**Product**
A manual rack arbor press for the workbench, rated at one tonne.

**Who needs it and why**
Small repair shops, schools and home workshops press bearings, bushes and pins. Today they use a hammer or a vice, and spoil parts.

**What it must do**
- Give 9.8 kN at the ram, with no more than 750 N from one adult's hand.
- Travel at least 100 mm, down to the work table.
- Take work 90 mm tall under the raised ram. Over that height, leave at least 90 mm free between the pressing line and the frame.
- Support work closely while a shaft of 10 to 28 mm hangs through, including shafts longer than the table is high.
- Stay where it is left when the hand lets go.
- Let the user take up wear with ordinary hand tools.

**Where it lives**
- Base on the bench: at most 300 mm front to back and 160 mm wide.
- Works under a shelf 600 mm above the bench.
- At most 16 kg, since one person carries it.
- Fits our customers' benches: two M12 bolts, 50 mm apart. The nose may overhang the bench edge.
- Oily, dusty rooms. Up to 100 strokes a day, mostly below half load. Expect some users to overload it.

**Business**
- 3,000 a year.
- Factory cost at most €95, for a shop price near €200.

**Our means**
We are a mid-sized maker of workshop tools. We have general machining, gear cutting, welding, sheet cutting, painting and assembly. Regular suppliers cover plastics moulding, forging, heat treatment, plating, iron, steel and aluminium founding, and catalogue parts.

## Design

**A tonne from one arm**

The ram must push with 9,810 N, and I allow 15% for losses in guides, teeth and journals. A hand covers about 90 mm of a lever, so its pull acts some 45 mm in from the end.

The cheapest drive is one pinion, cut on the lever's own shaft. With a pitch radius of 13.75 mm the torque is 9,810 x 0.01375 / 0.85 = 159 N m. At 750 N that needs an arm of 212 mm, so the lever must end at least 257 mm from the shaft. A second gear stage of 3 to 1 would make the pull easy, but it adds a shaft and a gear pair to a €95 product. It also makes two turns per stroke into about six. I stay with one stage.

Work can give suddenly, and a lever that points down must not crush the pulling hand on the bench. So the shaft sits 289 mm above the bench, and the lever, at its longest, leaves 25 mm there for the fingers. With the shaft 50 mm lower, the same gap would put the hand at 169 mm and the pull at 940 N: too much. A fixed lever could be as long, but the height of the work sets its angle, and at times it would point down for the hard part. So the lever is a bar that slides through a cross hole in the shaft and is clamped by a knob. The user runs the ram down with a short lever and slides it out for the hard part. Slid through, it also brings its long end back up, which a fixed lever of any length cannot do. The bar is 16 mm thick and 280 mm long, or 302 mm over its caps. Slid right out it ends 263 mm from the shaft, the hand pulls at 218 mm, and the tonne takes about 730 N, against 630 N for a pull at the cap itself. Pointing up, it reaches 553 mm above the bench, under the shelf.

At the edge of the hole the bar sees 730 N x 204 mm = 149 N m, or 370 N/mm². Plain structural steel would stay bent, so it is quenched and tempered 42CrMo4.

**A frame open on three sides**

A frame with a column on each side is stiffer for its weight. But with 90 mm free each way the columns stand 180 mm apart. Side by side they do not fit on a base 160 mm wide, and one behind the other puts a column between the user and the work. A C-frame it is, with its throat 105 mm behind the ram.

The column is a 9 mm web with a flange, 118 mm wide and 9 mm thick at its middle, on the throat side, where the load pulls, and an 18 mm rim at the back. The load acts 141 mm from the neutral axis of this section, whose second moment is about 2.8 million mm⁴. That gives 18 N/mm² of bending plus 5 of direct pull. The hard place is lower, where the flange runs into the base and the web pulls on its middle. There I let the blend grow to 12 mm and the rib under the deck swell from 8 to 34 mm. I estimate 125 N/mm² there, still to be tested.

Grey iron would be cheaper. But nothing limits the load except the user, and grey iron breaks where steel bends, so the frame is cast steel. A weldment would need its flange, bosses, ribs and seat jigged and welded 3,000 times a year; a sand casting gets them from one pattern, parted along the web. It asks for 1° of draft, blended corners and machining stock. A solid base of 270 x 130 x 46 mm would weigh 12.7 kg by itself, so one core hollows it to 6.5 mm walls. Two bosses carry the bench bolts down to the bench.

**Eleven hard-worked teeth**

The pinion has 11 teeth of module 2.5. Fourteen teeth would need 202 N m, or 920 N at the hand. Eleven teeth need a profile shift of at least 0.36 against undercut; I use 0.7, which also thickens the roots. Full-height tips would then measure 36 mm, the size of the large bore they must pass, so I top them to 34.75 mm.

The price is flank pressure. The normal force is 9,810 / cos 20° = 10,440 N on a 25 mm face, and the flank's radius at the pitch point is 4.7 mm: 0.418 x √(10,440 x 206,000 / (25 x 4.7)) ≈ 1,790 N/mm². My estimate for the worst point of contact is about 1,930, at the limit for hardened teeth. A 20 mm ram would add 12%, so the ram is 25 mm square.

The shaft is 42CrMo4, turned, hobbed, hardened on the teeth and ground on the journals. The ram is drawn C45 bar, sawn, with the rack cut and then hardened all round. Its 295 mm cover 198 mm of travel (171 down to the table and 27 more through the table's widest slot), the 72 mm guide and some 25 mm to spare.

The smaller journal is 22 mm across and, less its grooves, bears on 22 mm of its length. It carries up to 7 kN, or 14 N/mm². Bare bores save money, but steel on cast steel can seize: a wear test must show that they last, or they need bronze bushes. Each bearing gets a ball oiler.

**Keeping the ram straight**

The 20° flanks push the ram forward with 3.6 kN. The teeth also push down 11.75 mm behind the ram's axis, which tips it. Moments about the top of the channel put about 4.8 kN on the lower front guide screw.

A closed, fitted bore could not be reset for wear. Instead the ram lies in a channel open to the front, closed by a ductile iron plate on four M6 screws. Two bronze wear plates, one in front and one at the side, are each pushed by two M6 set screws with lock nuts. The plates are laser cut from strip and cost little to change.

The same screws hold the ram up, so I need no spring. The ram weighs 13 N, but the lever, slid out and level, adds some 42 N at the rack. With friction of 0.1 on four faces, each pair must push with about 140 N.

**A table that turns**

One wide opening supports small parts badly, and loose plates get lost. A ductile iron disc, 112 mm across and 19 mm thick, has slots of 15, 18, 25 and 32 mm. It turns on a pin 37 mm behind the ram, so each slot comes under the ram in turn, over a 40 mm fork in the base that is open to the front. Long shafts hang past the bench edge.

**Putting it together**

Oilers go into the frame first. The shaft enters from the lever side and is held by a turned collar, with 0.3 mm of end float. The ram is laid in from the front, in mesh, then the side wear plate, then the front plate with its own. Guide screws are set and locked. The bar goes through the hub with one turned cap on, the second cap follows, then the knob. The disc drops in last. Screws, nuts, knob, pin and oilers are catalogue parts.

**Against the brief**

- 9.8 kN: to be tested, at the flange's foot and on the tooth flanks. If the flanks fail, ram and pinion must be wider. The tonne is a maximum, not a load for every stroke.
- Hand force: not shown. About 730 N is only 20 N under the limit, and losses of 18% instead of 15% would break it. They must be worked out and the pull measured; if it is too high, the shaft must rise and the bar grow. The height of the work sets the lever's angle. Where the long end would point down at the bench, the bar is slid through to point up instead; the user then pulls level and cannot lean.
- Travel: met, 171 mm to the table.
- Work height and reach: met, 171 mm under the ram, and 105 mm to the frame at the top of 90 mm work.
- Shafts of 10 to 28 mm: met, each passes one of the four slots with at most 7 mm to spare. For long ones not shown: they also need the bench bolts within 160 mm of the bench's edge, which must be asked of the buyer.
- Stays where left: to be tested; it depends on the guide setting.
- Taking up wear: met, with a 3 mm key and a 10 mm spanner.
- Base: met, 270 x 141 mm.
- Shelf: met, 553 mm with the lever up; the raised ram ends at 536 mm.
- Mass: not shown, about 15.3 kg of the 16 as drawn: frame 11.0, ram 1.3, shaft and collar 1.1, table 0.9, bar with caps 0.5, front plate 0.4 and small parts 0.1. A frame cast 7% heavy would miss, so its wall tolerance must be agreed and castings weighed.
- Bench bolts: met, two 13 mm holes at 50 mm.
- Duty: life of the teeth and the bare bores to be tested. At half load the flanks still see about 1,360 N/mm²: their life must be worked out first.
- Oily, dusty rooms: not shown. Rack and guides lie open, so their wear must be tested in dust, and wipers added if it is quick.
- Cost: not costed; a full sum against the €95 must come before release. The single stage, the bare bores and the catalogue parts serve it.

Weak spots, of which I accept only the first: the throat opens by an estimated 0.26 mm at full load. If the disc is left with its narrowest lobe over the fork, it bears on only about 36 mm² at each side. There is no overload release, so the instructions forbid lever extensions. Some users will fit one all the same, and a table or front plate of grey iron could then crack. Both are therefore cast in ductile iron, which bends first but costs more. Before release both must be tested under overload, the table on its narrowest lobe too. How much overload must be asked of the buyer, and teeth, bar, frame and lobe worked out for it.

design.py (build123d, millimetres) builds the pieces and their assembly, and ends with product, the parts list, where each made piece names the folder of its shop programs. Its other words: bodies: what moves as one, the first standing still; joins: how the copies of a body hold; joints: a tree, each at 0 in the pose drawn; after: joints that move first; holds_by: the pair that keeps a setting, or hand, or load; lifts_off: kept on by its weight, or free to be pulled out; stops: copies that meet at the end of a range; couples: gears, screws, belts and cables; order: each copy with the way it comes from, and how far; show: about six seconds of the product at work; stands: false if it is held, hung or bolted down; mounted: what a wall, door or bench holds; comes_out: pulls right out; yearly: how many are made in a year; spec: the ratings, loads, sizes and flows of such a product; tolerances: datums, sizes and fits that matter, by piece.

FILE: design.py
"""One-tonne rack arbor press. The ram's axis is x = y = 0, and the frame's web lies in the plane y = 0."""
from functools import cache
from math import acos, cos, degrees, hypot, pi, radians, sin, tan

from build123d import *


RATED_N, EFFICIENCY = 9810, 0.85  # of guides, teeth and journals, greased
M6, M6_CLEAR, M8 = 6, 6.6, 8
DRAFT, CHAMFER = 1, 1

# Rack and pinion, ISO 53 profile
MODULE, PRESSURE_ANGLE, ROOT_R = 2.5, 20, 0.9
TEETH, SHIFT, TOPPING, BACKLASH = 11, 0.7, 0.25, 0.2  # shift and topping in modules
PITCH, PITCH_R = pi * MODULE, MODULE * TEETH / 2
TIP_R = PITCH_R + (1 + SHIFT - TOPPING) * MODULE
RAM, RAM_L, RAM_Z, RAM_GAPS, RAM_CHAMFER = 25, 295, 299, 27, 0.5
RACK_X = MODULE - RAM / 2
PINION_X, PINION_Z = RACK_X - PITCH_R - SHIFT * MODULE, 289

# Frame: base
STOCK, EDGE_R, BLEND_R = 3, 2.5, 3  # machining stock, outside edges, inside corners
BASE_REAR, BASE_FRONT, REAR_W, FRONT_W, CORNER_R = -247, 23, 118, 141, 15
FLARE_X, FLARE_R = (-95, -68), 25
DECK_Z, SEAT_Z = 46, 51
SEAT_X, SEAT_R, SEAT_SLOPE = -20, 69.5, 42
FORK_W = 40
RELIEF_X, RELIEF_H = (-194, -32), 4.5
WALL, RIB, ROOF_Z = 6.5, 8, 38.5  # hollow underside
KEEL = [(-160, RIB), (-120, 34), (-85, 34), (-50, 18), (0, 18)]  # x and width of the rib where it swells under the throat
PIN_SPOT_Z = 6  # spot face under the anvil's pin
BASE_HOLE, BENCH_X = 13, -181
BENCH_PITCH, BENCH_BOSS_D = 50, 22  # the far bench hole, and the bosses that carry both bolts down to the bench
BASE_HOLES = [(BENCH_X, -BENCH_PITCH / 2), (BENCH_X, BENCH_PITCH / 2), (-230, -25), (-211, -40), (-147, -40)]

# Frame: column and head
THROAT_X, THROAT_R, FLANGE_T, FLANGE_TAPER_X, FLANGE_TAPER = -105, 60, 9, -86, 35
FOOT_R = 12  # the blend at the flange's foot grows to this behind the anvil, where the web pulls on it
BACK_X, BACK_R, KINK_Z, KINK_R, HEEL_ANGLE = -217, 80, 113, 10, 22.5
WEB_T, RIM_T, RIM_W, RIM_R, RIM_SLOPE = 9, 18, 10, 2, 20
GRIP_X, GRIP_Z, GRIP_L, GRIP_H, BEAD_W = -118, 276, 68, 24, 9
HEAD_FRONT, HEAD_W, HEAD_H, HEAD_R = 13, 56, 72, 30
HEAD_BOTTOM, HEAD_TOP = PINION_Z - HEAD_H / 2, PINION_Z + HEAD_H / 2
COLLAR_BOSS_D, COLLAR_BOSS_Y, LEVER_BOSS_D, LEVER_BOSS_Y = 44, -41, 52, 50
SMALL_BORE, LARGE_BORE, SHOULDER_Y = 22, 36, -14
RAM_PLAY, GUIDE_SCREW_L = 0.05, 20
SIDE_SCREW_X, SIDE_SCREW_PITCH = 2, 36
SPOT_D, SPOT_DEPTH = 13, 1.5  # spot faces under the side lock nuts
BOLT_PITCH, BOLT_L, BOLT_HOLE_DEPTH = (40, 56), 25, 17
OILER_D, OILER_GRIP, OILER_L, OILER_PROUD = 6, 0.04, 6, 1
OIL_HOLE, OIL_GROOVE = 3, 0.5  # under each oiler's seat, and round the journal there
OILERS = [(-35, COLLAR_BOSS_D / 2), (42, LEVER_BOSS_D / 2)]  # y and height above the shaft's axis

# Pinion shaft and collar
JOURNAL_PLAY, END_PLAY = 0.06, 0.15
TEETH_Y, NECK_D, NECK_R, JOURNAL_Y = (SHOULDER_Y + END_PLAY, 14), 24, 1.5, 33  # run-outs for hob and grinding wheel
HUB_D, HUB_END, LEVER_Y = 35, 127, 107  # the hub's length leaves 25 for the fingers between lever and base
LEVER_HOLE, LEVER_SINK_D = 16.2, 21.5
COLLAR_D, COLLAR_L, COLLAR_SCREW_L = 35, 19, 10
SHAFT_END = COLLAR_BOSS_Y - COLLAR_L
KEY_W, KEY_DEPTH, KEY_L, KEY_ANGLE = 6.05, 3.5, 17, 28  # DIN 6885 keyway, 6 D10
CENTRE_D = 6  # 60 degree centre hole
CENTRE_DEPTH = CENTRE_D / 2 / tan(radians(30))

# Front plate and wear plates
PLATE_W, PLATE_H, PLATE_T, PLATE_R = 54, 71, 16, 3
PANEL_RIM, PANEL_DEPTH, PAD_D, FRONT_SCREW_PITCH = 4, 2, 16, 30
WEAR_W, WEAR_H, WEAR_T, WEAR_R, WEAR_PLAY = 18, 46, 4, 4, 0.3  # one in the front plate, one in the collar-side cheek
RECESS_DEPTH, RECESS_R = 6.5, 3  # in the cheek: its round corners lie behind the plate

# Lever, caps and knob
LEVER_D, LEVER_L, LEVER_OUT, LEVER_ANGLE = 16, 280, 82, 50  # the length leaves 25 for the fingers between lever and bench
CAP_D, CAP_L, CAP_SINK_D = 22, 21, 11
CAP_SOCKET, CAP_SINK, CAP_SCREW_L, LEVER_HOLE_DEPTH = 10, 7, 16, 20
KNOB_D, LOBES, FLUTE_R, FLUTE_DEPTH, KNOB_DISH_D = 32, 7, 6, 2, 16
KNOB_H, KNOB_NECK_H, KNOB_NECK_D, STUD_L = 20, 10, 14, 15  # star knob after DIN 6336

# Anvil
ANVIL_D, ANVIL_T, ANVIL_X, ANVIL_ANGLE = 112, 19, -37, 136
ANVIL_EDGE, ANVIL_UNDER_EDGE = 1.5, 0.5
SLOTS = [(32, 17), (25, 22), (18, 22), (15, 22)]  # width, and its end's distance from the pivot: the ram passes through the widest
PIN_D, PIN_L, PIN_DEPTH = 6, 24, 11  # ISO 2338 pin
PIN_GRIP, PIN_HOLE_DEPTH, PIN_HOLE = 0.015, 12, 6.1  # its holes in the anvil and in the base

MM_PER_DEGREE = radians(PITCH_R)
TOOTH_ANGLE = (RAM_Z - PINION_Z) / MM_PER_DEGREE  # of the tooth that belongs in the rack's middle gap
RAM_DOWN = RAM_Z - RAM_L / 2 - SEAT_Z - ANVIL_T
TIP_STRIKES = degrees(acos((-RAM / 2 - PINION_X) / TIP_R)) + 1.7  # where a tooth meets the plain end of the ram
RAM_UP = (RAM_GAPS + 1) / 2 * PITCH - (TOOTH_ANGLE + TIP_STRIKES) * MM_PER_DEGREE
LEVER_FREE = CAP_SOCKET + HUB_D / 2
LEVER_RANGE = [LEVER_FREE - LEVER_OUT, LEVER_L - LEVER_OUT - LEVER_FREE]

UP = (Align.CENTER, Align.CENTER, Align.MIN)
DOWN = (Align.CENTER, Align.CENTER, Align.MAX)


def side(y=0):
    """The x, z plane at y, facing the collar side."""
    return Plane.XZ.offset(-y)


def corners(sketch, *points):
    """The sketch's vertices nearest to these points."""
    return [sketch.vertices().sort_by_distance(p)[0] for p in points]


def edges_in(part, plane):
    """The part's edges that lie in a plane."""
    return part.edges().filter_by(lambda e: all(plane.contains(e @ t, 1e-4) for t in (0, 0.5, 1)))


def drafted(outline, plane, depth, angle=DRAFT):
    """The outline raised from a plane, its walls leaning in by the angle."""
    with BuildPart() as block:
        extrude(plane * outline, depth, dir=plane.z_dir)
        draft(block.faces().filter_by(lambda f: abs(f.normal_at().dot(plane.z_dir)) < 0.01), plane, angle)
    return block.part


def base_plan(inset=0):
    """The collar side's half of the base's outline, drafted at both ends."""
    lean = tan(radians(DRAFT)) / 2
    rear, front, y0, y1 = BASE_REAR + inset, BASE_FRONT - inset, inset - REAR_W / 2, inset - FRONT_W / 2
    ends = [(rear + lean * REAR_W, y0), (front - lean * FRONT_W, y1)]
    flare = [(FLARE_X[0], y0), (FLARE_X[1], y1)]
    with BuildSketch() as plan:
        Polygon((rear, 0), ends[0], *flare, ends[1], (front, 0))
        fillet(corners(plan, *flare), FLARE_R)
        fillet(corners(plan, *ends), CORNER_R - inset)
    return plan.sketch


def flange_profile(y, foot_r):
    """The section through base and throat flange at y, less its draft."""
    lean = abs(y) * tan(radians(DRAFT))
    rear, front, deck = BASE_REAR - 5, BASE_FRONT + 5, DECK_Z - lean
    inner, outer = (THROAT_X - lean, HEAD_BOTTOM + lean), (THROAT_X - FLANGE_T + lean, HEAD_BOTTOM + FLANGE_T - lean)
    foot, heel = (inner[0], deck), (outer[0], deck)
    with BuildSketch() as profile:
        Polygon((rear, -10), (front, -10), (front, deck), foot, inner, (PINION_X, inner[1]), (PINION_X, outer[1]), outer, heel, (rear, deck))
        for corner, r in ((inner, THROAT_R + lean), (outer, THROAT_R + FLANGE_T - lean), (heel, BLEND_R + lean), (foot, foot_r)):
            fillet(corners(profile, corner), r)
    return side(y) * profile.sketch


def base_and_flange():
    """Half the base, with the throat flange that grows out of it and narrows toward the head."""
    rear = BASE_REAR - 5
    knee = Vector(FLANGE_TAPER_X, -REAR_W / 2)
    with BuildSketch() as taper:
        Polygon((rear, knee.Y), (rear, -FRONT_W), (0, -FRONT_W), (0, knee.Y - knee.X * tan(radians(FLANGE_TAPER))), knee)
        fillet(corners(taper, knee), FLARE_R)
    plan, above_base = base_plan().moved(Pos(Z=-STOCK)), taper.sketch.moved(Pos(Z=KINK_Z))
    with BuildPart() as half:
        loft([flange_profile(0, FOOT_R), flange_profile(-FRONT_W / 2 - 1, BLEND_R - 1)], ruled=True)
        extrude(plan, HEAD_TOP, dir=(0, 0, 1), mode=Mode.INTERSECT)
        extrude(above_base, HEAD_TOP, dir=(0, 0, 1), mode=Mode.SUBTRACT)
        skin = half.faces().filter_by(lambda f: f.center().Y < -1 and f.center().Z > 0)
        walls = skin.filter_by(lambda f: abs(f.normal_at().Z) < 1e-6 and (f.center().Z < DECK_Z or f.normal_at().Y < -0.5))
        tops = (skin - walls).filter_by(lambda f: f.center().X < PINION_X - 1)
        fillet([e for e in walls.edges() if e in tops.edges()], EDGE_R)
    return half.part


def column():
    """Half the web, with its raised rim and the beaded carrying slot."""
    foot_z, arch = DECK_Z - 3, (THROAT_X - FLANGE_T / 2, HEAD_BOTTOM + FLANGE_T / 2)
    heel_x = BACK_X - (KINK_Z - foot_z) * tan(radians(HEEL_ANGLE))
    kink, top = (BACK_X, KINK_Z), (BACK_X, HEAD_TOP)
    with BuildSketch() as outline:
        Polygon((heel_x, foot_z), (arch[0], foot_z), arch, (RACK_X, arch[1]), (RACK_X, HEAD_TOP), top, kink)
        fillet(corners(outline, top), BACK_R)
        fillet(corners(outline, arch), THROAT_R + FLANGE_T / 2)
        fillet(corners(outline, kink), KINK_R)
    kink, top = (BACK_X + RIM_W, KINK_Z - 2), (BACK_X + RIM_W, HEAD_TOP - RIM_W)
    with BuildSketch() as panel:
        Polygon((heel_x + RIM_W, foot_z - 2), (0, foot_z - 2), (0, top[1]), top, kink)
        fillet(corners(panel, top), BACK_R - RIM_W)
        fillet(corners(panel, kink), KINK_R + RIM_W)
    with BuildSketch() as grip, Locations((GRIP_X, GRIP_Z)):
        SlotOverall(GRIP_L, GRIP_H)
    with BuildSketch() as bead, Locations((GRIP_X, GRIP_Z)):
        SlotOverall(GRIP_L + 2 * BEAD_W, GRIP_H + 2 * BEAD_W)
    with BuildPart() as half:
        add(drafted(outline.sketch, side(), RIM_T / 2))
        add(drafted(panel.sketch, side(-WEB_T / 2), RIM_T / 2, -RIM_SLOPE), mode=Mode.SUBTRACT)
        add(drafted(bead.sketch, side(-WEB_T / 2), (RIM_T - WEB_T) / 2, RIM_SLOPE))
        add(drafted(grip.sketch, side(), RIM_T, -3 * DRAFT), mode=Mode.SUBTRACT)
        fillet(edges_in(half, side(-RIM_T / 2)).filter_by(lambda e: e.length > 1.5 * RIM_W), RIM_R)
    return half.part


def head():
    """Half the head: a block with a round back."""
    front, nape, crown = HEAD_FRONT + STOCK, (PINION_X, PINION_Z + HEAD_R), (PINION_X, HEAD_TOP)
    chin = Vector(PINION_X, PINION_Z) + Vector(HEAD_R, 0).rotate(Axis.Z, 225)
    with BuildSketch() as outline:
        Polygon((chin.X, HEAD_BOTTOM), (front, HEAD_BOTTOM), (front, HEAD_TOP), crown, nape, chin)
        with Locations((PINION_X, PINION_Z)):
            Circle(HEAD_R)
        fillet(corners(outline, chin), BLEND_R + 1)
        fillet(corners(outline, nape), RIM_R)
        fillet(corners(outline, crown), BLEND_R + 0.5)
    with BuildPart() as half:
        add(drafted(outline.sketch, side(), HEAD_W / 2))
        fillet(edges_in(half, side(-HEAD_W / 2)).filter_by(lambda e: e.center().X < HEAD_FRONT), EDGE_R)
    return half.part


def seat_pad():
    """Half the raised seat of the anvil, as cast."""
    front, foot_z = BASE_FRONT + 7, DECK_Z - 3
    with BuildSketch() as outline:
        with BuildLine():
            Polyline((SEAT_X, -SEAT_R), (front, -SEAT_R), (front, SEAT_R), (SEAT_X, SEAT_R))
            ThreePointArc((SEAT_X, SEAT_R), (SEAT_X - SEAT_R, 0), (SEAT_X, -SEAT_R))
        make_face()
        fillet(outline.vertices().group_by(Axis.X)[-1], CORNER_R + 5)
    with BuildPart() as pad:
        add(drafted(outline.sketch, Plane.XY.offset(foot_z), 2 * STOCK + SEAT_Z - foot_z, SEAT_SLOPE))
        extrude(base_plan(), KINK_Z, dir=(0, 0, 1), mode=Mode.INTERSECT)
        split(bisect_by=Plane((0, -SEAT_R, SEAT_Z + STOCK)).rotated((DRAFT, 0, 0)), keep=Keep.BOTTOM)
    return pad.part


def across(y):
    """The plane at y on the pinion's axis, facing away from the web."""
    return Plane((PINION_X, y, PINION_Z), x_dir=(1, 0, 0), z_dir=(0, y, 0))


def boss(d, face_y, blend):
    """A bearing boss as cast, blended into the side of the head."""
    root, top = HEAD_W / 2 - abs(face_y), STOCK
    with BuildPart() as part:
        with BuildSketch(Plane.XZ):
            foot = (d / 2 + (top - root) * tan(radians(DRAFT)), root)
            with BuildLine():
                Polyline((foot[0], root + blend), (d / 2, top), (0, top), (0, root), (foot[0] + blend, root))
                RadiusArc((foot[0] + blend, root), (foot[0], root + blend), blend)
            make_face()
        revolve(axis=Axis.Z)
    return part.part.moved(across(face_y).location)


@cache
def frame_body():
    """The outside of the casting, with its machining stock."""
    with BuildPart() as body:
        add([base_and_flange(), column(), head()])
        web = body.faces().filter_by(lambda f: side(-WEB_T / 2).contains(f.center(), 1e-4)).sort_by(SortBy.AREA)[-1]
        heel = body.edges().filter_by(lambda e: e.center().X < BACK_X and abs(e.center().Z - DECK_Z) < 0.3)
        fillet(web.edges() + heel.filter_by_position(Axis.Y, -RIM_T / 2 - 0.5, -WEB_T / 2 - 0.1), BLEND_R)
        add(seat_pad())
        mirror(about=Plane.XZ)
        add([boss(COLLAR_BOSS_D, COLLAR_BOSS_Y, BLEND_R), boss(LEVER_BOSS_D, LEVER_BOSS_Y, 1)])
    return body.part


@cache
def base_hollow():
    """What the core takes out of the base: a pocket on each side of the rib, the relief and the fork."""
    keel = [(x, -width / 2) for x, width in KEEL]
    with BuildSketch() as plan:
        add(base_plan(WALL))
        Rectangle(-2 * BASE_REAR, RIB, mode=Mode.SUBTRACT)
        SlotCenterPoint((FORK_W, 0), (0, 0), FORK_W + 2 * WALL, mode=Mode.SUBTRACT)
        Polygon((KEEL[0][0], 0), *keel, (0, 0), mode=Mode.SUBTRACT)
        fillet(corners(plan, (BASE_REAR, 0), (-FORK_W / 2, keel[-1][1]), (BASE_FRONT, -FORK_W / 2)), BLEND_R + 2)
        fillet(corners(plan, *keel[:-1]), CORNER_R)
        with Locations(BASE_HOLES[0]):
            Circle(BENCH_BOSS_D / 2, mode=Mode.SUBTRACT)
    with BuildPart() as relief:
        with BuildSketch(Plane.XZ), Locations((sum(RELIEF_X) / 2, -STOCK)):
            Trapezoid(RELIEF_X[1] - RELIEF_X[0] + STOCK, RELIEF_H + STOCK, 60, align=(Align.CENTER, Align.MIN))
        extrude(amount=FRONT_W, both=True)
        with Locations(*BASE_HOLES[:2]):
            Cylinder(BENCH_BOSS_D / 2 + 1, ROOF_Z, mode=Mode.SUBTRACT)
    with BuildPart() as hollow:
        add(drafted(plan.sketch, Plane.XY.offset(-STOCK), ROOF_Z + STOCK))
        fillet(hollow.edges().group_by(Axis.Z)[-1], BLEND_R)
        mirror(about=Plane.XZ)
        add(relief.part)
        with BuildSketch(Plane.XY.offset(-STOCK)):
            SlotCenterPoint((FORK_W, 0), (0, 0), FORK_W)
        extrude(amount=SEAT_Z + 3 * STOCK)
    return hollow.part


@cache
def frame_casting():
    with BuildPart() as casting:
        add(frame_body())
        add(base_hollow(), mode=Mode.SUBTRACT)
        mouth = casting.edges().filter_by(Axis.Z).filter_by(lambda e: abs(abs(e.center().Y) - FORK_W / 2) < 0.01)
        fillet(mouth.group_by(Axis.X)[-1], BLEND_R + 1)
    return casting.part


def make_frame():
    with BuildPart() as frame:
        add(frame_casting())
        split(bisect_by=Plane.XY)  # feet
        with Locations((SEAT_X, 0, SEAT_Z)):  # seat
            Box(2 * SEAT_R, FRONT_W, 2 * STOCK, align=UP, mode=Mode.SUBTRACT)
        with BuildSketch(Plane.YZ.offset(HEAD_FRONT)), Locations((0, PINION_Z)):  # face for the front plate
            Rectangle(2 * HEAD_W, 2 * HEAD_H)
        extrude(amount=STOCK, mode=Mode.SUBTRACT)
        with Locations((RAM / 2, 0, HEAD_BOTTOM)):  # channel for the ram
            Box(2 * (RAM + RAM_PLAY), RAM + 2 * RAM_PLAY, HEAD_H, align=UP, mode=Mode.SUBTRACT)
        with BuildSketch(Plane.YZ.offset(HEAD_FRONT)), Locations((-RAM / 2 - RAM_PLAY, PINION_Z)):  # recess for the side wear plate
            RectangleRounded(2 * RECESS_DEPTH, WEAR_H + 2 * WEAR_PLAY, RECESS_R)
        extrude(amount=-WEAR_W - 2 * WEAR_PLAY, mode=Mode.SUBTRACT)
        with Locations(across(COLLAR_BOSS_Y)):
            Cylinder(COLLAR_BOSS_D, STOCK, align=UP, mode=Mode.SUBTRACT)
        with Locations(across(LEVER_BOSS_Y)):
            Cylinder(LEVER_BOSS_D, STOCK, align=UP, mode=Mode.SUBTRACT)
            CounterBoreHole(SMALL_BORE / 2, LARGE_BORE / 2, LEVER_BOSS_Y - SHOULDER_Y)
        with Locations(Plane.YZ.offset(HEAD_FRONT) * Pos(0, PINION_Z)), GridLocations(*BOLT_PITCH, 2, 2):
            Hole(M6 / 2, BOLT_HOLE_DEPTH)
        with Locations(side(-HEAD_W / 2) * Pos(SIDE_SCREW_X, PINION_Z)), GridLocations(0, SIDE_SCREW_PITCH, 1, 2):
            CounterBoreHole(M6 / 2, SPOT_D / 2, SPOT_DEPTH, HEAD_W / 2)
        for y, height in OILERS:
            with Locations((PINION_X, y, PINION_Z + height)):
                Hole(OILER_D / 2, OILER_L - OILER_PROUD)
                with Locations((0, 0, OILER_PROUD - OILER_L)):  # the drill's point is the oiler's stop
                    Cone(OIL_HOLE / 2, OILER_D / 2, 0.9, align=DOWN, mode=Mode.SUBTRACT)
                Hole(OIL_HOLE / 2, height)
        with Locations(*BASE_HOLES):
            Cylinder(BASE_HOLE / 2, SEAT_Z, align=UP, mode=Mode.SUBTRACT)
        with Locations(Pos(ANVIL_X, 0) * Rot(X=180)):
            CounterBoreHole(PIN_HOLE / 2, SPOT_D / 2, PIN_SPOT_Z, SEAT_Z)
        with Locations((ANVIL_X, 0, SEAT_Z)):
            CounterSinkHole(PIN_HOLE / 2, PIN_D / 2 + CHAMFER, PIN_DEPTH, 90)
    return frame.part


def make_ram():
    depth, flank = 2.25 * MODULE, tan(radians(PRESSURE_ANGLE))
    with BuildSketch() as gap:
        Trapezoid(PITCH / 2 + 2 * MODULE * flank, depth, 90 - PRESSURE_ANGLE, align=(Align.CENTER, Align.MIN))
        fillet(gap.vertices().group_by(Axis.Y)[-1], ROOT_R)
    with BuildPart() as ram:
        Box(RAM, RAM, RAM_L)
        chamfer(ram.edges().filter_by(Axis.Z), CHAMFER)  # clears the corners of the channel
        chamfer(ram.edges().group_by(Axis.Z)[0] + ram.edges().group_by(Axis.Z)[-1], RAM_CHAMFER)
        with BuildSketch(Plane.XZ), Locations((-RAM / 2, 0)), GridLocations(0, PITCH, 1, RAM_GAPS):
            add(gap.sketch, rotation=-90)
        extrude(amount=RAM, both=True, mode=Mode.SUBTRACT)
    return ram.part


def pinion_teeth():
    """The involute outline, with a tooth on +x."""
    alpha = radians(PRESSURE_ANGLE)
    base_r, root_r = PITCH_R * cos(alpha), PITCH_R + (SHIFT - 1.25) * MODULE
    half = (PITCH / 2 + 2 * SHIFT * MODULE * tan(alpha) - BACKLASH) / (2 * PITCH_R) + tan(alpha) - alpha
    first, last = (tan(acos(base_r / r)) for r in (root_r + ROOT_R, TIP_R))
    rolls = [first + (last - first) * k / 6 for k in range(7)]
    flank = [Vector(base_r * hypot(1, t), 0).rotate(Axis.Z, degrees(half - t + acos(1 / hypot(1, t)))) for t in rolls]
    with BuildSketch() as tooth:
        with BuildLine():
            Line((0, 0), flank[0])
            Spline(flank)
            mirror(about=Plane.XZ)
            ThreePointArc(flank[-1], (TIP_R, 0), (flank[-1].X, -flank[-1].Y))
        make_face()
    with BuildSketch() as teeth:
        Circle(root_r)
        with PolarLocations(0, TEETH):
            add(tooth.sketch)
        fillet(teeth.vertices().filter_by(lambda v: hypot(v.X, v.Y) < root_r + 0.01), ROOT_R)
    return teeth.sketch


def shaft_profile():
    """Radius and z of the turned shaft: small journal, gear blank, neck, large journal and hub."""
    small, large, c = (SMALL_BORE - JOURNAL_PLAY) / 2, (LARGE_BORE - JOURNAL_PLAY) / 2, CHAMFER
    neck, hub, step = NECK_D / 2, HUB_D / 2, LEVER_BOSS_Y
    return [(small - c, SHAFT_END), (small, SHAFT_END + c), (small, TEETH_Y[0]), (TIP_R - c, TEETH_Y[0]), (TIP_R, TEETH_Y[0] + c),
            (TIP_R, TEETH_Y[1]), (neck, TEETH_Y[1]), (neck, JOURNAL_Y), (large - c, JOURNAL_Y), (large, JOURNAL_Y + c),
            (large, step - large + hub), (hub, step), (hub, HUB_END - c), (hub - c, HUB_END)]


def make_pinion_shaft():
    """Along z, with the keyway on +x."""
    with BuildSketch() as gaps:
        Circle(TIP_R + 1)
        add(pinion_teeth(), rotation=KEY_ANGLE - TOOTH_ANGLE, mode=Mode.SUBTRACT)
    with BuildPart() as shaft:
        with BuildSketch(Plane.XZ) as section:
            Polygon(*shaft_profile(), (0, HUB_END), (0, SHAFT_END + CENTRE_DEPTH), (CENTRE_D / 2, SHAFT_END))
            fillet(section.vertices().filter_by(lambda v: abs(v.X - NECK_D / 2) < 0.01), NECK_R)
            with Locations(((SMALL_BORE - JOURNAL_PLAY) / 2, TEETH_Y[0] - NECK_R)):
                Circle(NECK_R, mode=Mode.SUBTRACT)
            for bore, (y, _) in zip((SMALL_BORE, LARGE_BORE), OILERS):
                with Locations(((bore - JOURNAL_PLAY) / 2 + NECK_R - OIL_GROOVE, y)):
                    Circle(NECK_R, mode=Mode.SUBTRACT)
        revolve(axis=Axis.Z)
        extrude(gaps.sketch.moved(Pos(Z=TEETH_Y[0])), TEETH_Y[1] - TEETH_Y[0], mode=Mode.SUBTRACT)
        with BuildSketch(Plane.YZ.offset(SMALL_BORE / 2 - KEY_DEPTH)), Locations((0, SHAFT_END)):
            SlotOverall(2 * KEY_L, KEY_W, rotation=90)
        extrude(amount=KEY_DEPTH, mode=Mode.SUBTRACT)
        with Locations(Location((0, 0, LEVER_Y), KEY_ANGLE - LEVER_ANGLE)), PolarLocations(HUB_D / 2, 2), Locations(Rot(Y=90)):
            CounterSinkHole(LEVER_HOLE / 2, LEVER_SINK_D / 2, HUB_D, 90)
        with Locations((0, 0, HUB_END)):
            CounterSinkHole(M8 / 2, M8 / 2 + 0.5, HUB_END - LEVER_Y, 90)
    return shaft.part


def make_collar():
    with BuildPart() as collar:
        Cylinder(COLLAR_D / 2, COLLAR_L, align=UP)
        Hole(SMALL_BORE / 2)
        chamfer(collar.edges().filter_by(GeomType.CIRCLE), CHAMFER)
        with Locations(Plane.YZ.offset(COLLAR_D / 2) * Pos(0, COLLAR_L / 2)):
            Hole(M6 / 2, COLLAR_D / 2)
    return collar.part


def top_stock(part, stock):
    """A layer of machining stock on a casting's top face."""
    face = part.faces().sort_by(Axis.Z)[-1]
    z = face.center().Z
    return drafted(face.moved(Pos(Z=-z)), Plane.XY.offset(z), stock, 2 * DRAFT)


def plate_casting(stock=0):
    """The front plate as cast: a sunk panel round the pads for screw heads and nuts."""
    with BuildSketch() as panel:
        Rectangle(PLATE_W - 2 * PANEL_RIM, PLATE_H - 2 * PANEL_RIM)
        with GridLocations(*BOLT_PITCH, 2, 2):
            Circle(PAD_D / 2 - 1, mode=Mode.SUBTRACT)
        fillet(panel.vertices(), BLEND_R)
        with GridLocations(0, FRONT_SCREW_PITCH, 1, 2):
            Circle(PAD_D / 2 + 0.5, mode=Mode.SUBTRACT)
    with BuildSketch() as outline:
        RectangleRounded(PLATE_W, PLATE_H, PLATE_R)
    with BuildPart() as plate:
        add(drafted(outline.sketch, Plane.XY, PLATE_T))
        chamfer(plate.edges().group_by(Axis.Z)[-1], CHAMFER)
        if stock:
            add([top_stock(plate.part, stock), drafted(outline.sketch, -Plane.XY, stock)])
        add(drafted(panel.sketch, Plane.XY.offset(PLATE_T - PANEL_DEPTH), PANEL_DEPTH + stock, -10), mode=Mode.SUBTRACT)
        fillet(edges_in(plate, Plane.XY.offset(PLATE_T - PANEL_DEPTH)), PANEL_DEPTH)
    return plate.part


def make_front_plate():
    with BuildPart() as plate:
        add(plate_casting())
        with BuildSketch():
            RectangleRounded(WEAR_W + 2 * WEAR_PLAY, WEAR_H + 2 * WEAR_PLAY, WEAR_R + WEAR_PLAY)
        extrude(amount=WEAR_T, mode=Mode.SUBTRACT)
        with GridLocations(*BOLT_PITCH, 2, 2):
            Hole(M6_CLEAR / 2)
        with GridLocations(0, FRONT_SCREW_PITCH, 1, 2):
            Hole(M6 / 2)
    return plate.part


def make_wear_plate():
    with BuildPart() as plate:
        with BuildSketch():
            RectangleRounded(WEAR_W, WEAR_H, WEAR_R)
        extrude(amount=WEAR_T)
    return plate.part


def make_lever():
    with BuildPart() as lever:
        Cylinder(LEVER_D / 2, LEVER_L)
        chamfer(lever.edges().filter_by(GeomType.CIRCLE), CHAMFER)
        with Locations(Plane.XY.offset(LEVER_L / 2), (-Plane.XY).offset(LEVER_L / 2)):
            CounterSinkHole(M6 / 2, M6 / 2 + 0.5, LEVER_HOLE_DEPTH, 90)
    return lever.part


def make_lever_cap():
    with BuildPart() as cap:
        Cylinder(CAP_D / 2, CAP_L, align=UP)
        Hole(LEVER_HOLE / 2, CAP_SOCKET)
        chamfer(cap.edges().filter_by(GeomType.CIRCLE).filter_by(lambda e: abs(e.center().Z - CAP_SOCKET) > 1), CHAMFER / 2)
        with Locations((0, 0, CAP_L)):
            CounterBoreHole(M6_CLEAR / 2, CAP_SINK_D / 2, CAP_SINK)
    return cap.part


def anvil_casting(stock=0):
    """The slotted disc, drafted both ways from its middle, with bevelled edges."""
    with BuildSketch() as outline:
        Circle(ANVIL_D / 2)
        for k, (width, end) in enumerate(SLOTS):
            with Locations(Rot(Z=360 * k / len(SLOTS)) * Pos(end + ANVIL_D / 2, 0)):
                SlotOverall(ANVIL_D, width, mode=Mode.SUBTRACT)
        fillet(outline.vertices().filter_by(lambda v: hypot(v.X, v.Y) > ANVIL_D / 2 - 0.01), ANVIL_EDGE + 0.5)
    middle, halves = Plane.XY.offset(ANVIL_T / 2), []
    for edge in (ANVIL_EDGE, ANVIL_UNDER_EDGE):
        with BuildPart() as half:
            add(drafted(outline.sketch, middle, ANVIL_T / 2, 1.5 * DRAFT))
            chamfer(half.edges().group_by(Axis.Z)[-1], edge)
            if stock:
                add(top_stock(half.part, stock))
        halves.append(half.part)
    return halves[0] + mirror(halves[1], middle)


def make_anvil():
    with BuildPart() as anvil:
        add(anvil_casting())
        Hole((PIN_D - PIN_GRIP) / 2, PIN_HOLE_DEPTH)
    return anvil.part


# Bought parts

def hexagon(across_flats, height):
    with BuildPart() as body:
        with BuildSketch():
            RegularPolygon(across_flats / 2, 6, major_radius=False)
        extrude(amount=height)
        with BuildSketch(Plane.XZ):
            r = across_flats / 2
            Polygon((0, 0), (r, 0), (1.2 * r, 0.15 * r), (1.2 * r, height - 0.15 * r), (r, height), (0, height))
        revolve(axis=Axis.Z, mode=Mode.INTERSECT)
    return body.part


def shank(d, length):
    with BuildPart() as body:
        Cylinder(d / 2, length, align=DOWN)
        chamfer(body.edges().sort_by(Axis.Z)[0], 0.6)
    return body.part


def make_plate_screw():
    return hexagon(10, 4) + shank(M6, BOLT_L)


def make_knob():
    with BuildPart() as knob:
        with BuildSketch(Plane.XY.offset(KNOB_NECK_H)) as star:
            Circle(KNOB_D / 2)
            with PolarLocations(KNOB_D / 2 - FLUTE_DEPTH + FLUTE_R, LOBES):
                Circle(FLUTE_R, mode=Mode.SUBTRACT)
            fillet(star.vertices(), 3)
        extrude(amount=KNOB_H - KNOB_NECK_H)
        fillet(knob.edges().filter_by(Plane.XY), 2)
        Cylinder(KNOB_NECK_D / 2, KNOB_NECK_H, align=UP)
        Hole(M8 / 2, KNOB_NECK_H)
        with Locations((0, 0, KNOB_H)):
            Cone(KNOB_DISH_D / 2 - 0.5, KNOB_DISH_D / 2, 0.5, align=DOWN, mode=Mode.SUBTRACT)
    return knob.part


def make_knob_stud():
    return Cylinder(M8 / 2, KNOB_NECK_H, align=UP) + shank(M8, STUD_L)


def make_set_screw(length):
    return shank(M6, length) - extrude(RegularPolygon(1.5, 6, major_radius=False), -3.5)


def make_lock_nut():
    return hexagon(10, 5.2) - Cylinder(M6 / 2, 5.2, align=UP)


def make_cap_screw():
    return Cylinder(5, 6, align=UP) + shank(M6, CAP_SCREW_L) - Pos(Z=6) * extrude(RegularPolygon(2.5, 6, major_radius=False), -3.3)


def make_anvil_pin():
    with BuildPart() as pin:
        Cylinder(PIN_D / 2, PIN_L, align=UP)
        chamfer(pin.edges().filter_by(GeomType.CIRCLE), 0.6)
    return pin.part


def make_oiler():
    with BuildPart() as oiler:
        Cylinder((OILER_D + OILER_GRIP) / 2, OILER_L, align=DOWN)
        chamfer(oiler.edges().filter_by(GeomType.CIRCLE), 0.4)
        Hole(1.5, 1)
        with Locations((0, 0, -1.8)):
            Sphere(1.75)
    return oiler.part


def radial(angle):
    """The direction square to the pinion's axis that rises by this angle from +x."""
    return Vector(cos(radians(angle)), 0, sin(radians(angle)))


PINION_AT, LEVER_AT = Vector(PINION_X, 0, PINION_Z), Vector(PINION_X, LEVER_Y, PINION_Z)
LEVER_WAY, KEY_WAY = radial(LEVER_ANGLE), radial(KEY_ANGLE)

if __name__ == "__main__":
    shaft = Plane(PINION_AT, x_dir=KEY_WAY, z_dir=(0, 1, 0)).location
    front = Plane((HEAD_FRONT, 0, PINION_Z), x_dir=(0, 1, 0), z_dir=(1, 0, 0)).location
    cheek = side().location * Pos(SIDE_SCREW_X, PINION_Z)
    bar = Plane(LEVER_AT + LEVER_WAY * (LEVER_OUT - LEVER_L / 2), x_dir=(0, 1, 0), z_dir=LEVER_WAY).location
    knob = shaft * Pos(Z=LEVER_Y + LEVER_D / 2 + STUD_L)
    anvil = Location((ANVIL_X, 0, SEAT_Z), ANVIL_ANGLE)
    caps = [bar * Rot(X=a) * Pos(Z=LEVER_L / 2 - CAP_SOCKET) for a in (0, 180)]
    front_screws = [front * p for p in GridLocations(0, FRONT_SCREW_PITCH, 1, 2)]
    side_screws = [cheek * p for p in GridLocations(0, SIDE_SCREW_PITCH, 1, 2)]
    wear_z, collar_y = RAM / 2 - HEAD_FRONT, SHAFT_END - END_PLAY
    key_floor = Pos(SMALL_BORE / 2 - KEY_DEPTH, 0, collar_y + COLLAR_L / 2) * Rot(Y=90)
    cap, nut, oiler, wear_plate = make_lever_cap(), make_lock_nut(), make_oiler(), make_wear_plate()
    plate_screw, guide_screw = make_plate_screw(), make_set_screw(GUIDE_SCREW_L)
    assembly = Compound(children=[
        make_frame(),  # Frame-1
        Pos(Z=RAM_Z) * make_ram(),  # Ram-1
        shaft * make_pinion_shaft(),  # Pinion shaft-1
        shaft * Pos(Z=collar_y) * make_collar(),  # Collar-1
        shaft * key_floor * Pos(Z=COLLAR_SCREW_L) * make_set_screw(COLLAR_SCREW_L),  # Collar screw-1
        front * make_front_plate(),  # Front plate-1
        front * Pos(Z=wear_z) * wear_plate,  # Wear plate-1
        side(-RAM / 2).location * Pos(HEAD_FRONT - WEAR_PLAY - WEAR_W / 2, PINION_Z) * wear_plate,  # Wear plate-2
        *[front * p * Pos(Z=PLATE_T) * Rot(Z=30) * plate_screw for p in GridLocations(*BOLT_PITCH, 2, 2)],  # Plate screw
        *[p * Pos(Z=wear_z + WEAR_T + GUIDE_SCREW_L) * guide_screw for p in front_screws],  # Guide screw
        *[p * Pos(Z=RAM / 2 + WEAR_T + GUIDE_SCREW_L) * guide_screw for p in side_screws],  # Guide screw
        *[p * Pos(Z=PLATE_T) * Rot(Z=30) * nut for p in front_screws],  # Lock nut
        *[p * Pos(Z=HEAD_W / 2 - SPOT_DEPTH) * Rot(Z=30) * nut for p in side_screws],  # Lock nut
        *[Pos(PINION_X, y, PINION_Z + height + OILER_PROUD) * oiler for y, height in OILERS],  # Oiler
        bar * make_lever(),  # Lever-1
        *[p * cap for p in caps],  # Lever cap
        *[p * Pos(Z=CAP_L - CAP_SINK) * make_cap_screw() for p in caps],  # Cap screw
        knob * make_knob(),  # Knob-1
        knob * make_knob_stud(),  # Knob stud-1
        anvil * make_anvil(),  # Anvil-1
        anvil * Pos(Z=PIN_DEPTH - PIN_L) * make_anvil_pin(),  # Anvil pin-1
    ])

RED, KNOB = "#b41c20", f"star knob {KNOB_D} with steel stud M8 x {STUD_L}"
DOWN_TURN, UP_TURN = RAM_DOWN / MM_PER_DEGREE, -RAM_UP / MM_PER_DEGREE

product = {
    "name": "Arbor press, 1 tonne",
    "yearly": 3000,
    "pieces": {
        # The frame's seat, feet and fits and the anvil's two faces are masked and stay bare metal
        "Frame": {"folder": "frame", "material": "cast steel", "finish": f"{RED} paint"},
        "Ram": {"folder": "ram", "material": "steel C45", "finish": "blackened steel"},
        "Pinion shaft": {"folder": "pinion_shaft", "material": "alloy steel 42CrMo4", "finish": "steel"},
        "Collar": {"folder": "collar", "material": "free-cutting steel 11SMnPb30", "finish": "zinc steel"},
        "Front plate": {"folder": "front_plate", "material": "ductile cast iron", "finish": f"{RED} paint"},
        "Wear plate": {"folder": "wear_plate", "material": "phosphor bronze", "finish": "bronze"},
        "Lever": {"folder": "lever", "material": "alloy steel 42CrMo4", "finish": "chrome"},
        "Lever cap": {"folder": "lever_cap", "material": "free-cutting steel 11SMnPb30", "finish": "chrome"},
        "Anvil": {"folder": "anvil", "material": "ductile cast iron", "finish": f"{RED} paint"},
        "Plate screw": {"bought": f"ISO4017 M6x{BOLT_L}", "finish": "blackened steel"},
        "Guide screw": {"bought": f"ISO4026 M6x{GUIDE_SCREW_L}", "finish": "blackened steel"},
        "Lock nut": {"bought": "ISO4032 M6", "finish": "blackened steel"},
        "Collar screw": {"bought": f"ISO4026 M6x{COLLAR_SCREW_L}", "finish": "blackened steel"},
        "Cap screw": {"bought": f"ISO4762 M6x{CAP_SCREW_L}", "finish": "blackened steel"},  # class 12.9 with thread lock
        "Knob": {"bought": KNOB, "material": "PA6-GF30", "finish": f"{RED} plastic", "grams": 10},
        "Knob stud": {"bought": KNOB, "material": "steel", "finish": "zinc steel", "grams": 9,
                      "threads": [{"male": True, "d": M8, "pitch": 1.25, "from": [0, 0, 0], "to": [0, 0, -STUD_L]}]},
        "Anvil pin": {"bought": f"ISO2338 {PIN_D}x{PIN_L}"},
        "Oiler": {"bought": "press-in ball oiler 6 x 6", "material": "brass", "finish": "brass", "grams": 1},
    },
    "bodies": {
        "frame": ["Frame-1"],
        "pinion": ["Pinion shaft-1", "Collar-1", "Collar screw-1"],
        "ram": ["Ram-1"],
        "lever": ["Lever-1", "Lever cap-1", "Lever cap-2", "Cap screw-1", "Cap screw-2"],
        "knob": ["Knob-1", "Knob stud-1"],
        "anvil": ["Anvil-1", "Anvil pin-1"],
    },
    "joins": [["Oiler-1", "Frame-1", "press"], ["Oiler-2", "Frame-1", "press"], ["Anvil pin-1", "Anvil-1", "press"]],
    "joints": [
        # Through the widest slot, or with the anvil lifted off, the ram goes on 27 mm to the end of its rack
        {"name": "pull", "type": "hinge", "on": "frame", "moves": "pinion", "at": PINION_AT, "axis": [0, 1, 0],
         "range": [UP_TURN, DOWN_TURN], "holds_by": ["Wear plate-1", "Ram-1"]},
        {"name": "stroke", "type": "slide", "on": "frame", "moves": "ram", "at": [0, 0, PINION_Z], "axis": [0, 0, -1],
         "range": [-RAM_UP, RAM_DOWN], "holds_by": ["Wear plate-1", "Ram-1"]},
        {"name": "clamp", "type": "screw", "on": "pinion", "moves": "knob", "at": LEVER_AT, "axis": [0, 1, 0],
         "pitch": 1.25, "range": [0, 9 * 360], "comes_out": True},
        # The slackened lever can also spin in its hole; slid right out and pointing down, it clears the bench by 25 mm
        {"name": "reach", "type": "slide", "on": "pinion", "moves": "lever", "at": LEVER_AT, "axis": LEVER_WAY,
         "range": LEVER_RANGE, "after": {"clamp": 90}, "holds_by": ["Knob stud-1", "Lever-1"]},
        {"name": "index", "type": "hinge", "on": "frame", "moves": "anvil", "at": [ANVIL_X, 0, SEAT_Z], "axis": [0, 0, 1],
         "lifts_off": True},
    ],
    "couples": [{"follows": "stroke", "drive": "pull", "ratio": MM_PER_DEGREE, "between": ["Ram-1", "Pinion shaft-1"]}],
    "stops": [
        {"joint": "pull", "at": DOWN_TURN, "between": ["Ram-1", "Anvil-1"]},
        {"joint": "pull", "at": UP_TURN, "between": ["Pinion shaft-1", "Ram-1"]},
        {"joint": "clamp", "at": 0, "between": ["Knob stud-1", "Lever-1"]},
        {"joint": "reach", "at": LEVER_RANGE[0], "between": ["Lever cap-1", "Pinion shaft-1"]},
        {"joint": "reach", "at": LEVER_RANGE[1], "between": ["Lever cap-2", "Pinion shaft-1"]},
    ],
    "order": [
        {"put": ["Frame-1"]},
        {"put": ["Oiler-1", "Oiler-2"], "from": [0, 0, 1], "travel": 30},
        {"put": ["Pinion shaft-1"], "from": [0, 1, 0], "travel": 120},
        {"put": ["Collar-1"], "from": [0, -1, 0], "travel": 30},
        {"put": ["Collar screw-1"], "from": KEY_WAY, "travel": 15},
        {"put": ["Ram-1"], "from": [1, 0, 0], "travel": 40},
        {"put": ["Wear plate-2"], "from": [1, 0, 0], "travel": 25},
        {"group": "cover", "steps": [{"put": ["Front plate-1"]}, {"put": ["Wear plate-1"], "from": [-1, 0, 0], "travel": 10}]},
        {"put": ["@cover"], "from": [1, 0, 0], "travel": 30},
        {"put": [f"Plate screw-{n}" for n in (1, 2, 3, 4)], "from": [1, 0, 0], "travel": 30},
        {"put": ["Guide screw-1", "Guide screw-2"], "from": [1, 0, 0], "travel": 20},
        {"put": ["Guide screw-3", "Guide screw-4"], "from": [0, -1, 0], "travel": 25},
        {"put": ["Lock nut-1", "Lock nut-2"], "from": [1, 0, 0], "travel": 15},
        {"put": ["Lock nut-3", "Lock nut-4"], "from": [0, -1, 0], "travel": 15},
        {"group": "bar", "steps": [{"put": ["Lever-1"]}, {"put": ["Lever cap-1"], "from": LEVER_WAY, "travel": 15},
                                   {"put": ["Cap screw-1"], "from": LEVER_WAY, "travel": 30}]},
        {"put": ["@bar"], "from": LEVER_WAY, "travel": 220},
        {"put": ["Lever cap-2"], "from": -LEVER_WAY, "travel": 15},
        {"put": ["Cap screw-2"], "from": -LEVER_WAY, "travel": 30},
        {"put": ["Knob-1", "Knob stud-1"], "from": [0, 1, 0], "travel": 20},
        {"group": "table", "steps": [{"put": ["Anvil-1"]}, {"put": ["Anvil pin-1"], "from": [0, 0, -1], "travel": 15}]},
        {"put": ["@table"], "path": [[0, 0, 20], [130, 0, 0]]},
    ],
    "show": [
        {"move": {"clamp": 180}, "seconds": 0.4}, {"move": {"reach": 80}, "seconds": 0.6}, {"move": {"clamp": 0}, "seconds": 0.4},
        {"move": {"pull": -120}, "seconds": 1}, {"move": {"index": 180 - ANVIL_ANGLE}, "seconds": 0.6},
        {"move": {"pull": DOWN_TURN}, "seconds": 2}, {"move": {"pull": 0}, "seconds": 1.2},
    ],
    "tolerances": {"Frame": {"datums": [[0, FORK_W, SEAT_Z], [PINION_X, LEVER_BOSS_Y - 1, PINION_Z], [HEAD_FRONT, HEAD_W / 3, PINION_Z]]}},
    "stands": False,  # it stands idle by itself, but is bolted to the bench for use
    "mounted": ["Frame-1"],
    "spec": {
        "grams": 15300,
        "mates": [["Frame-1", f"holes {BENCH_PITCH}"]],
        "work": [{"drive": "pull", "by": "arm", "out": "stroke", "travel": 170, "newtons": RATED_N}],
        "loads": [{"on": "Anvil-1", "newtons": RATED_N, "way": [0, 0, -1], "at": [0, 0, SEAT_Z + ANVIL_T]},
                  {"joint": "pull", "newton_metres": RATED_N * PITCH_R / EFFICIENCY / 1000}],
    },
}
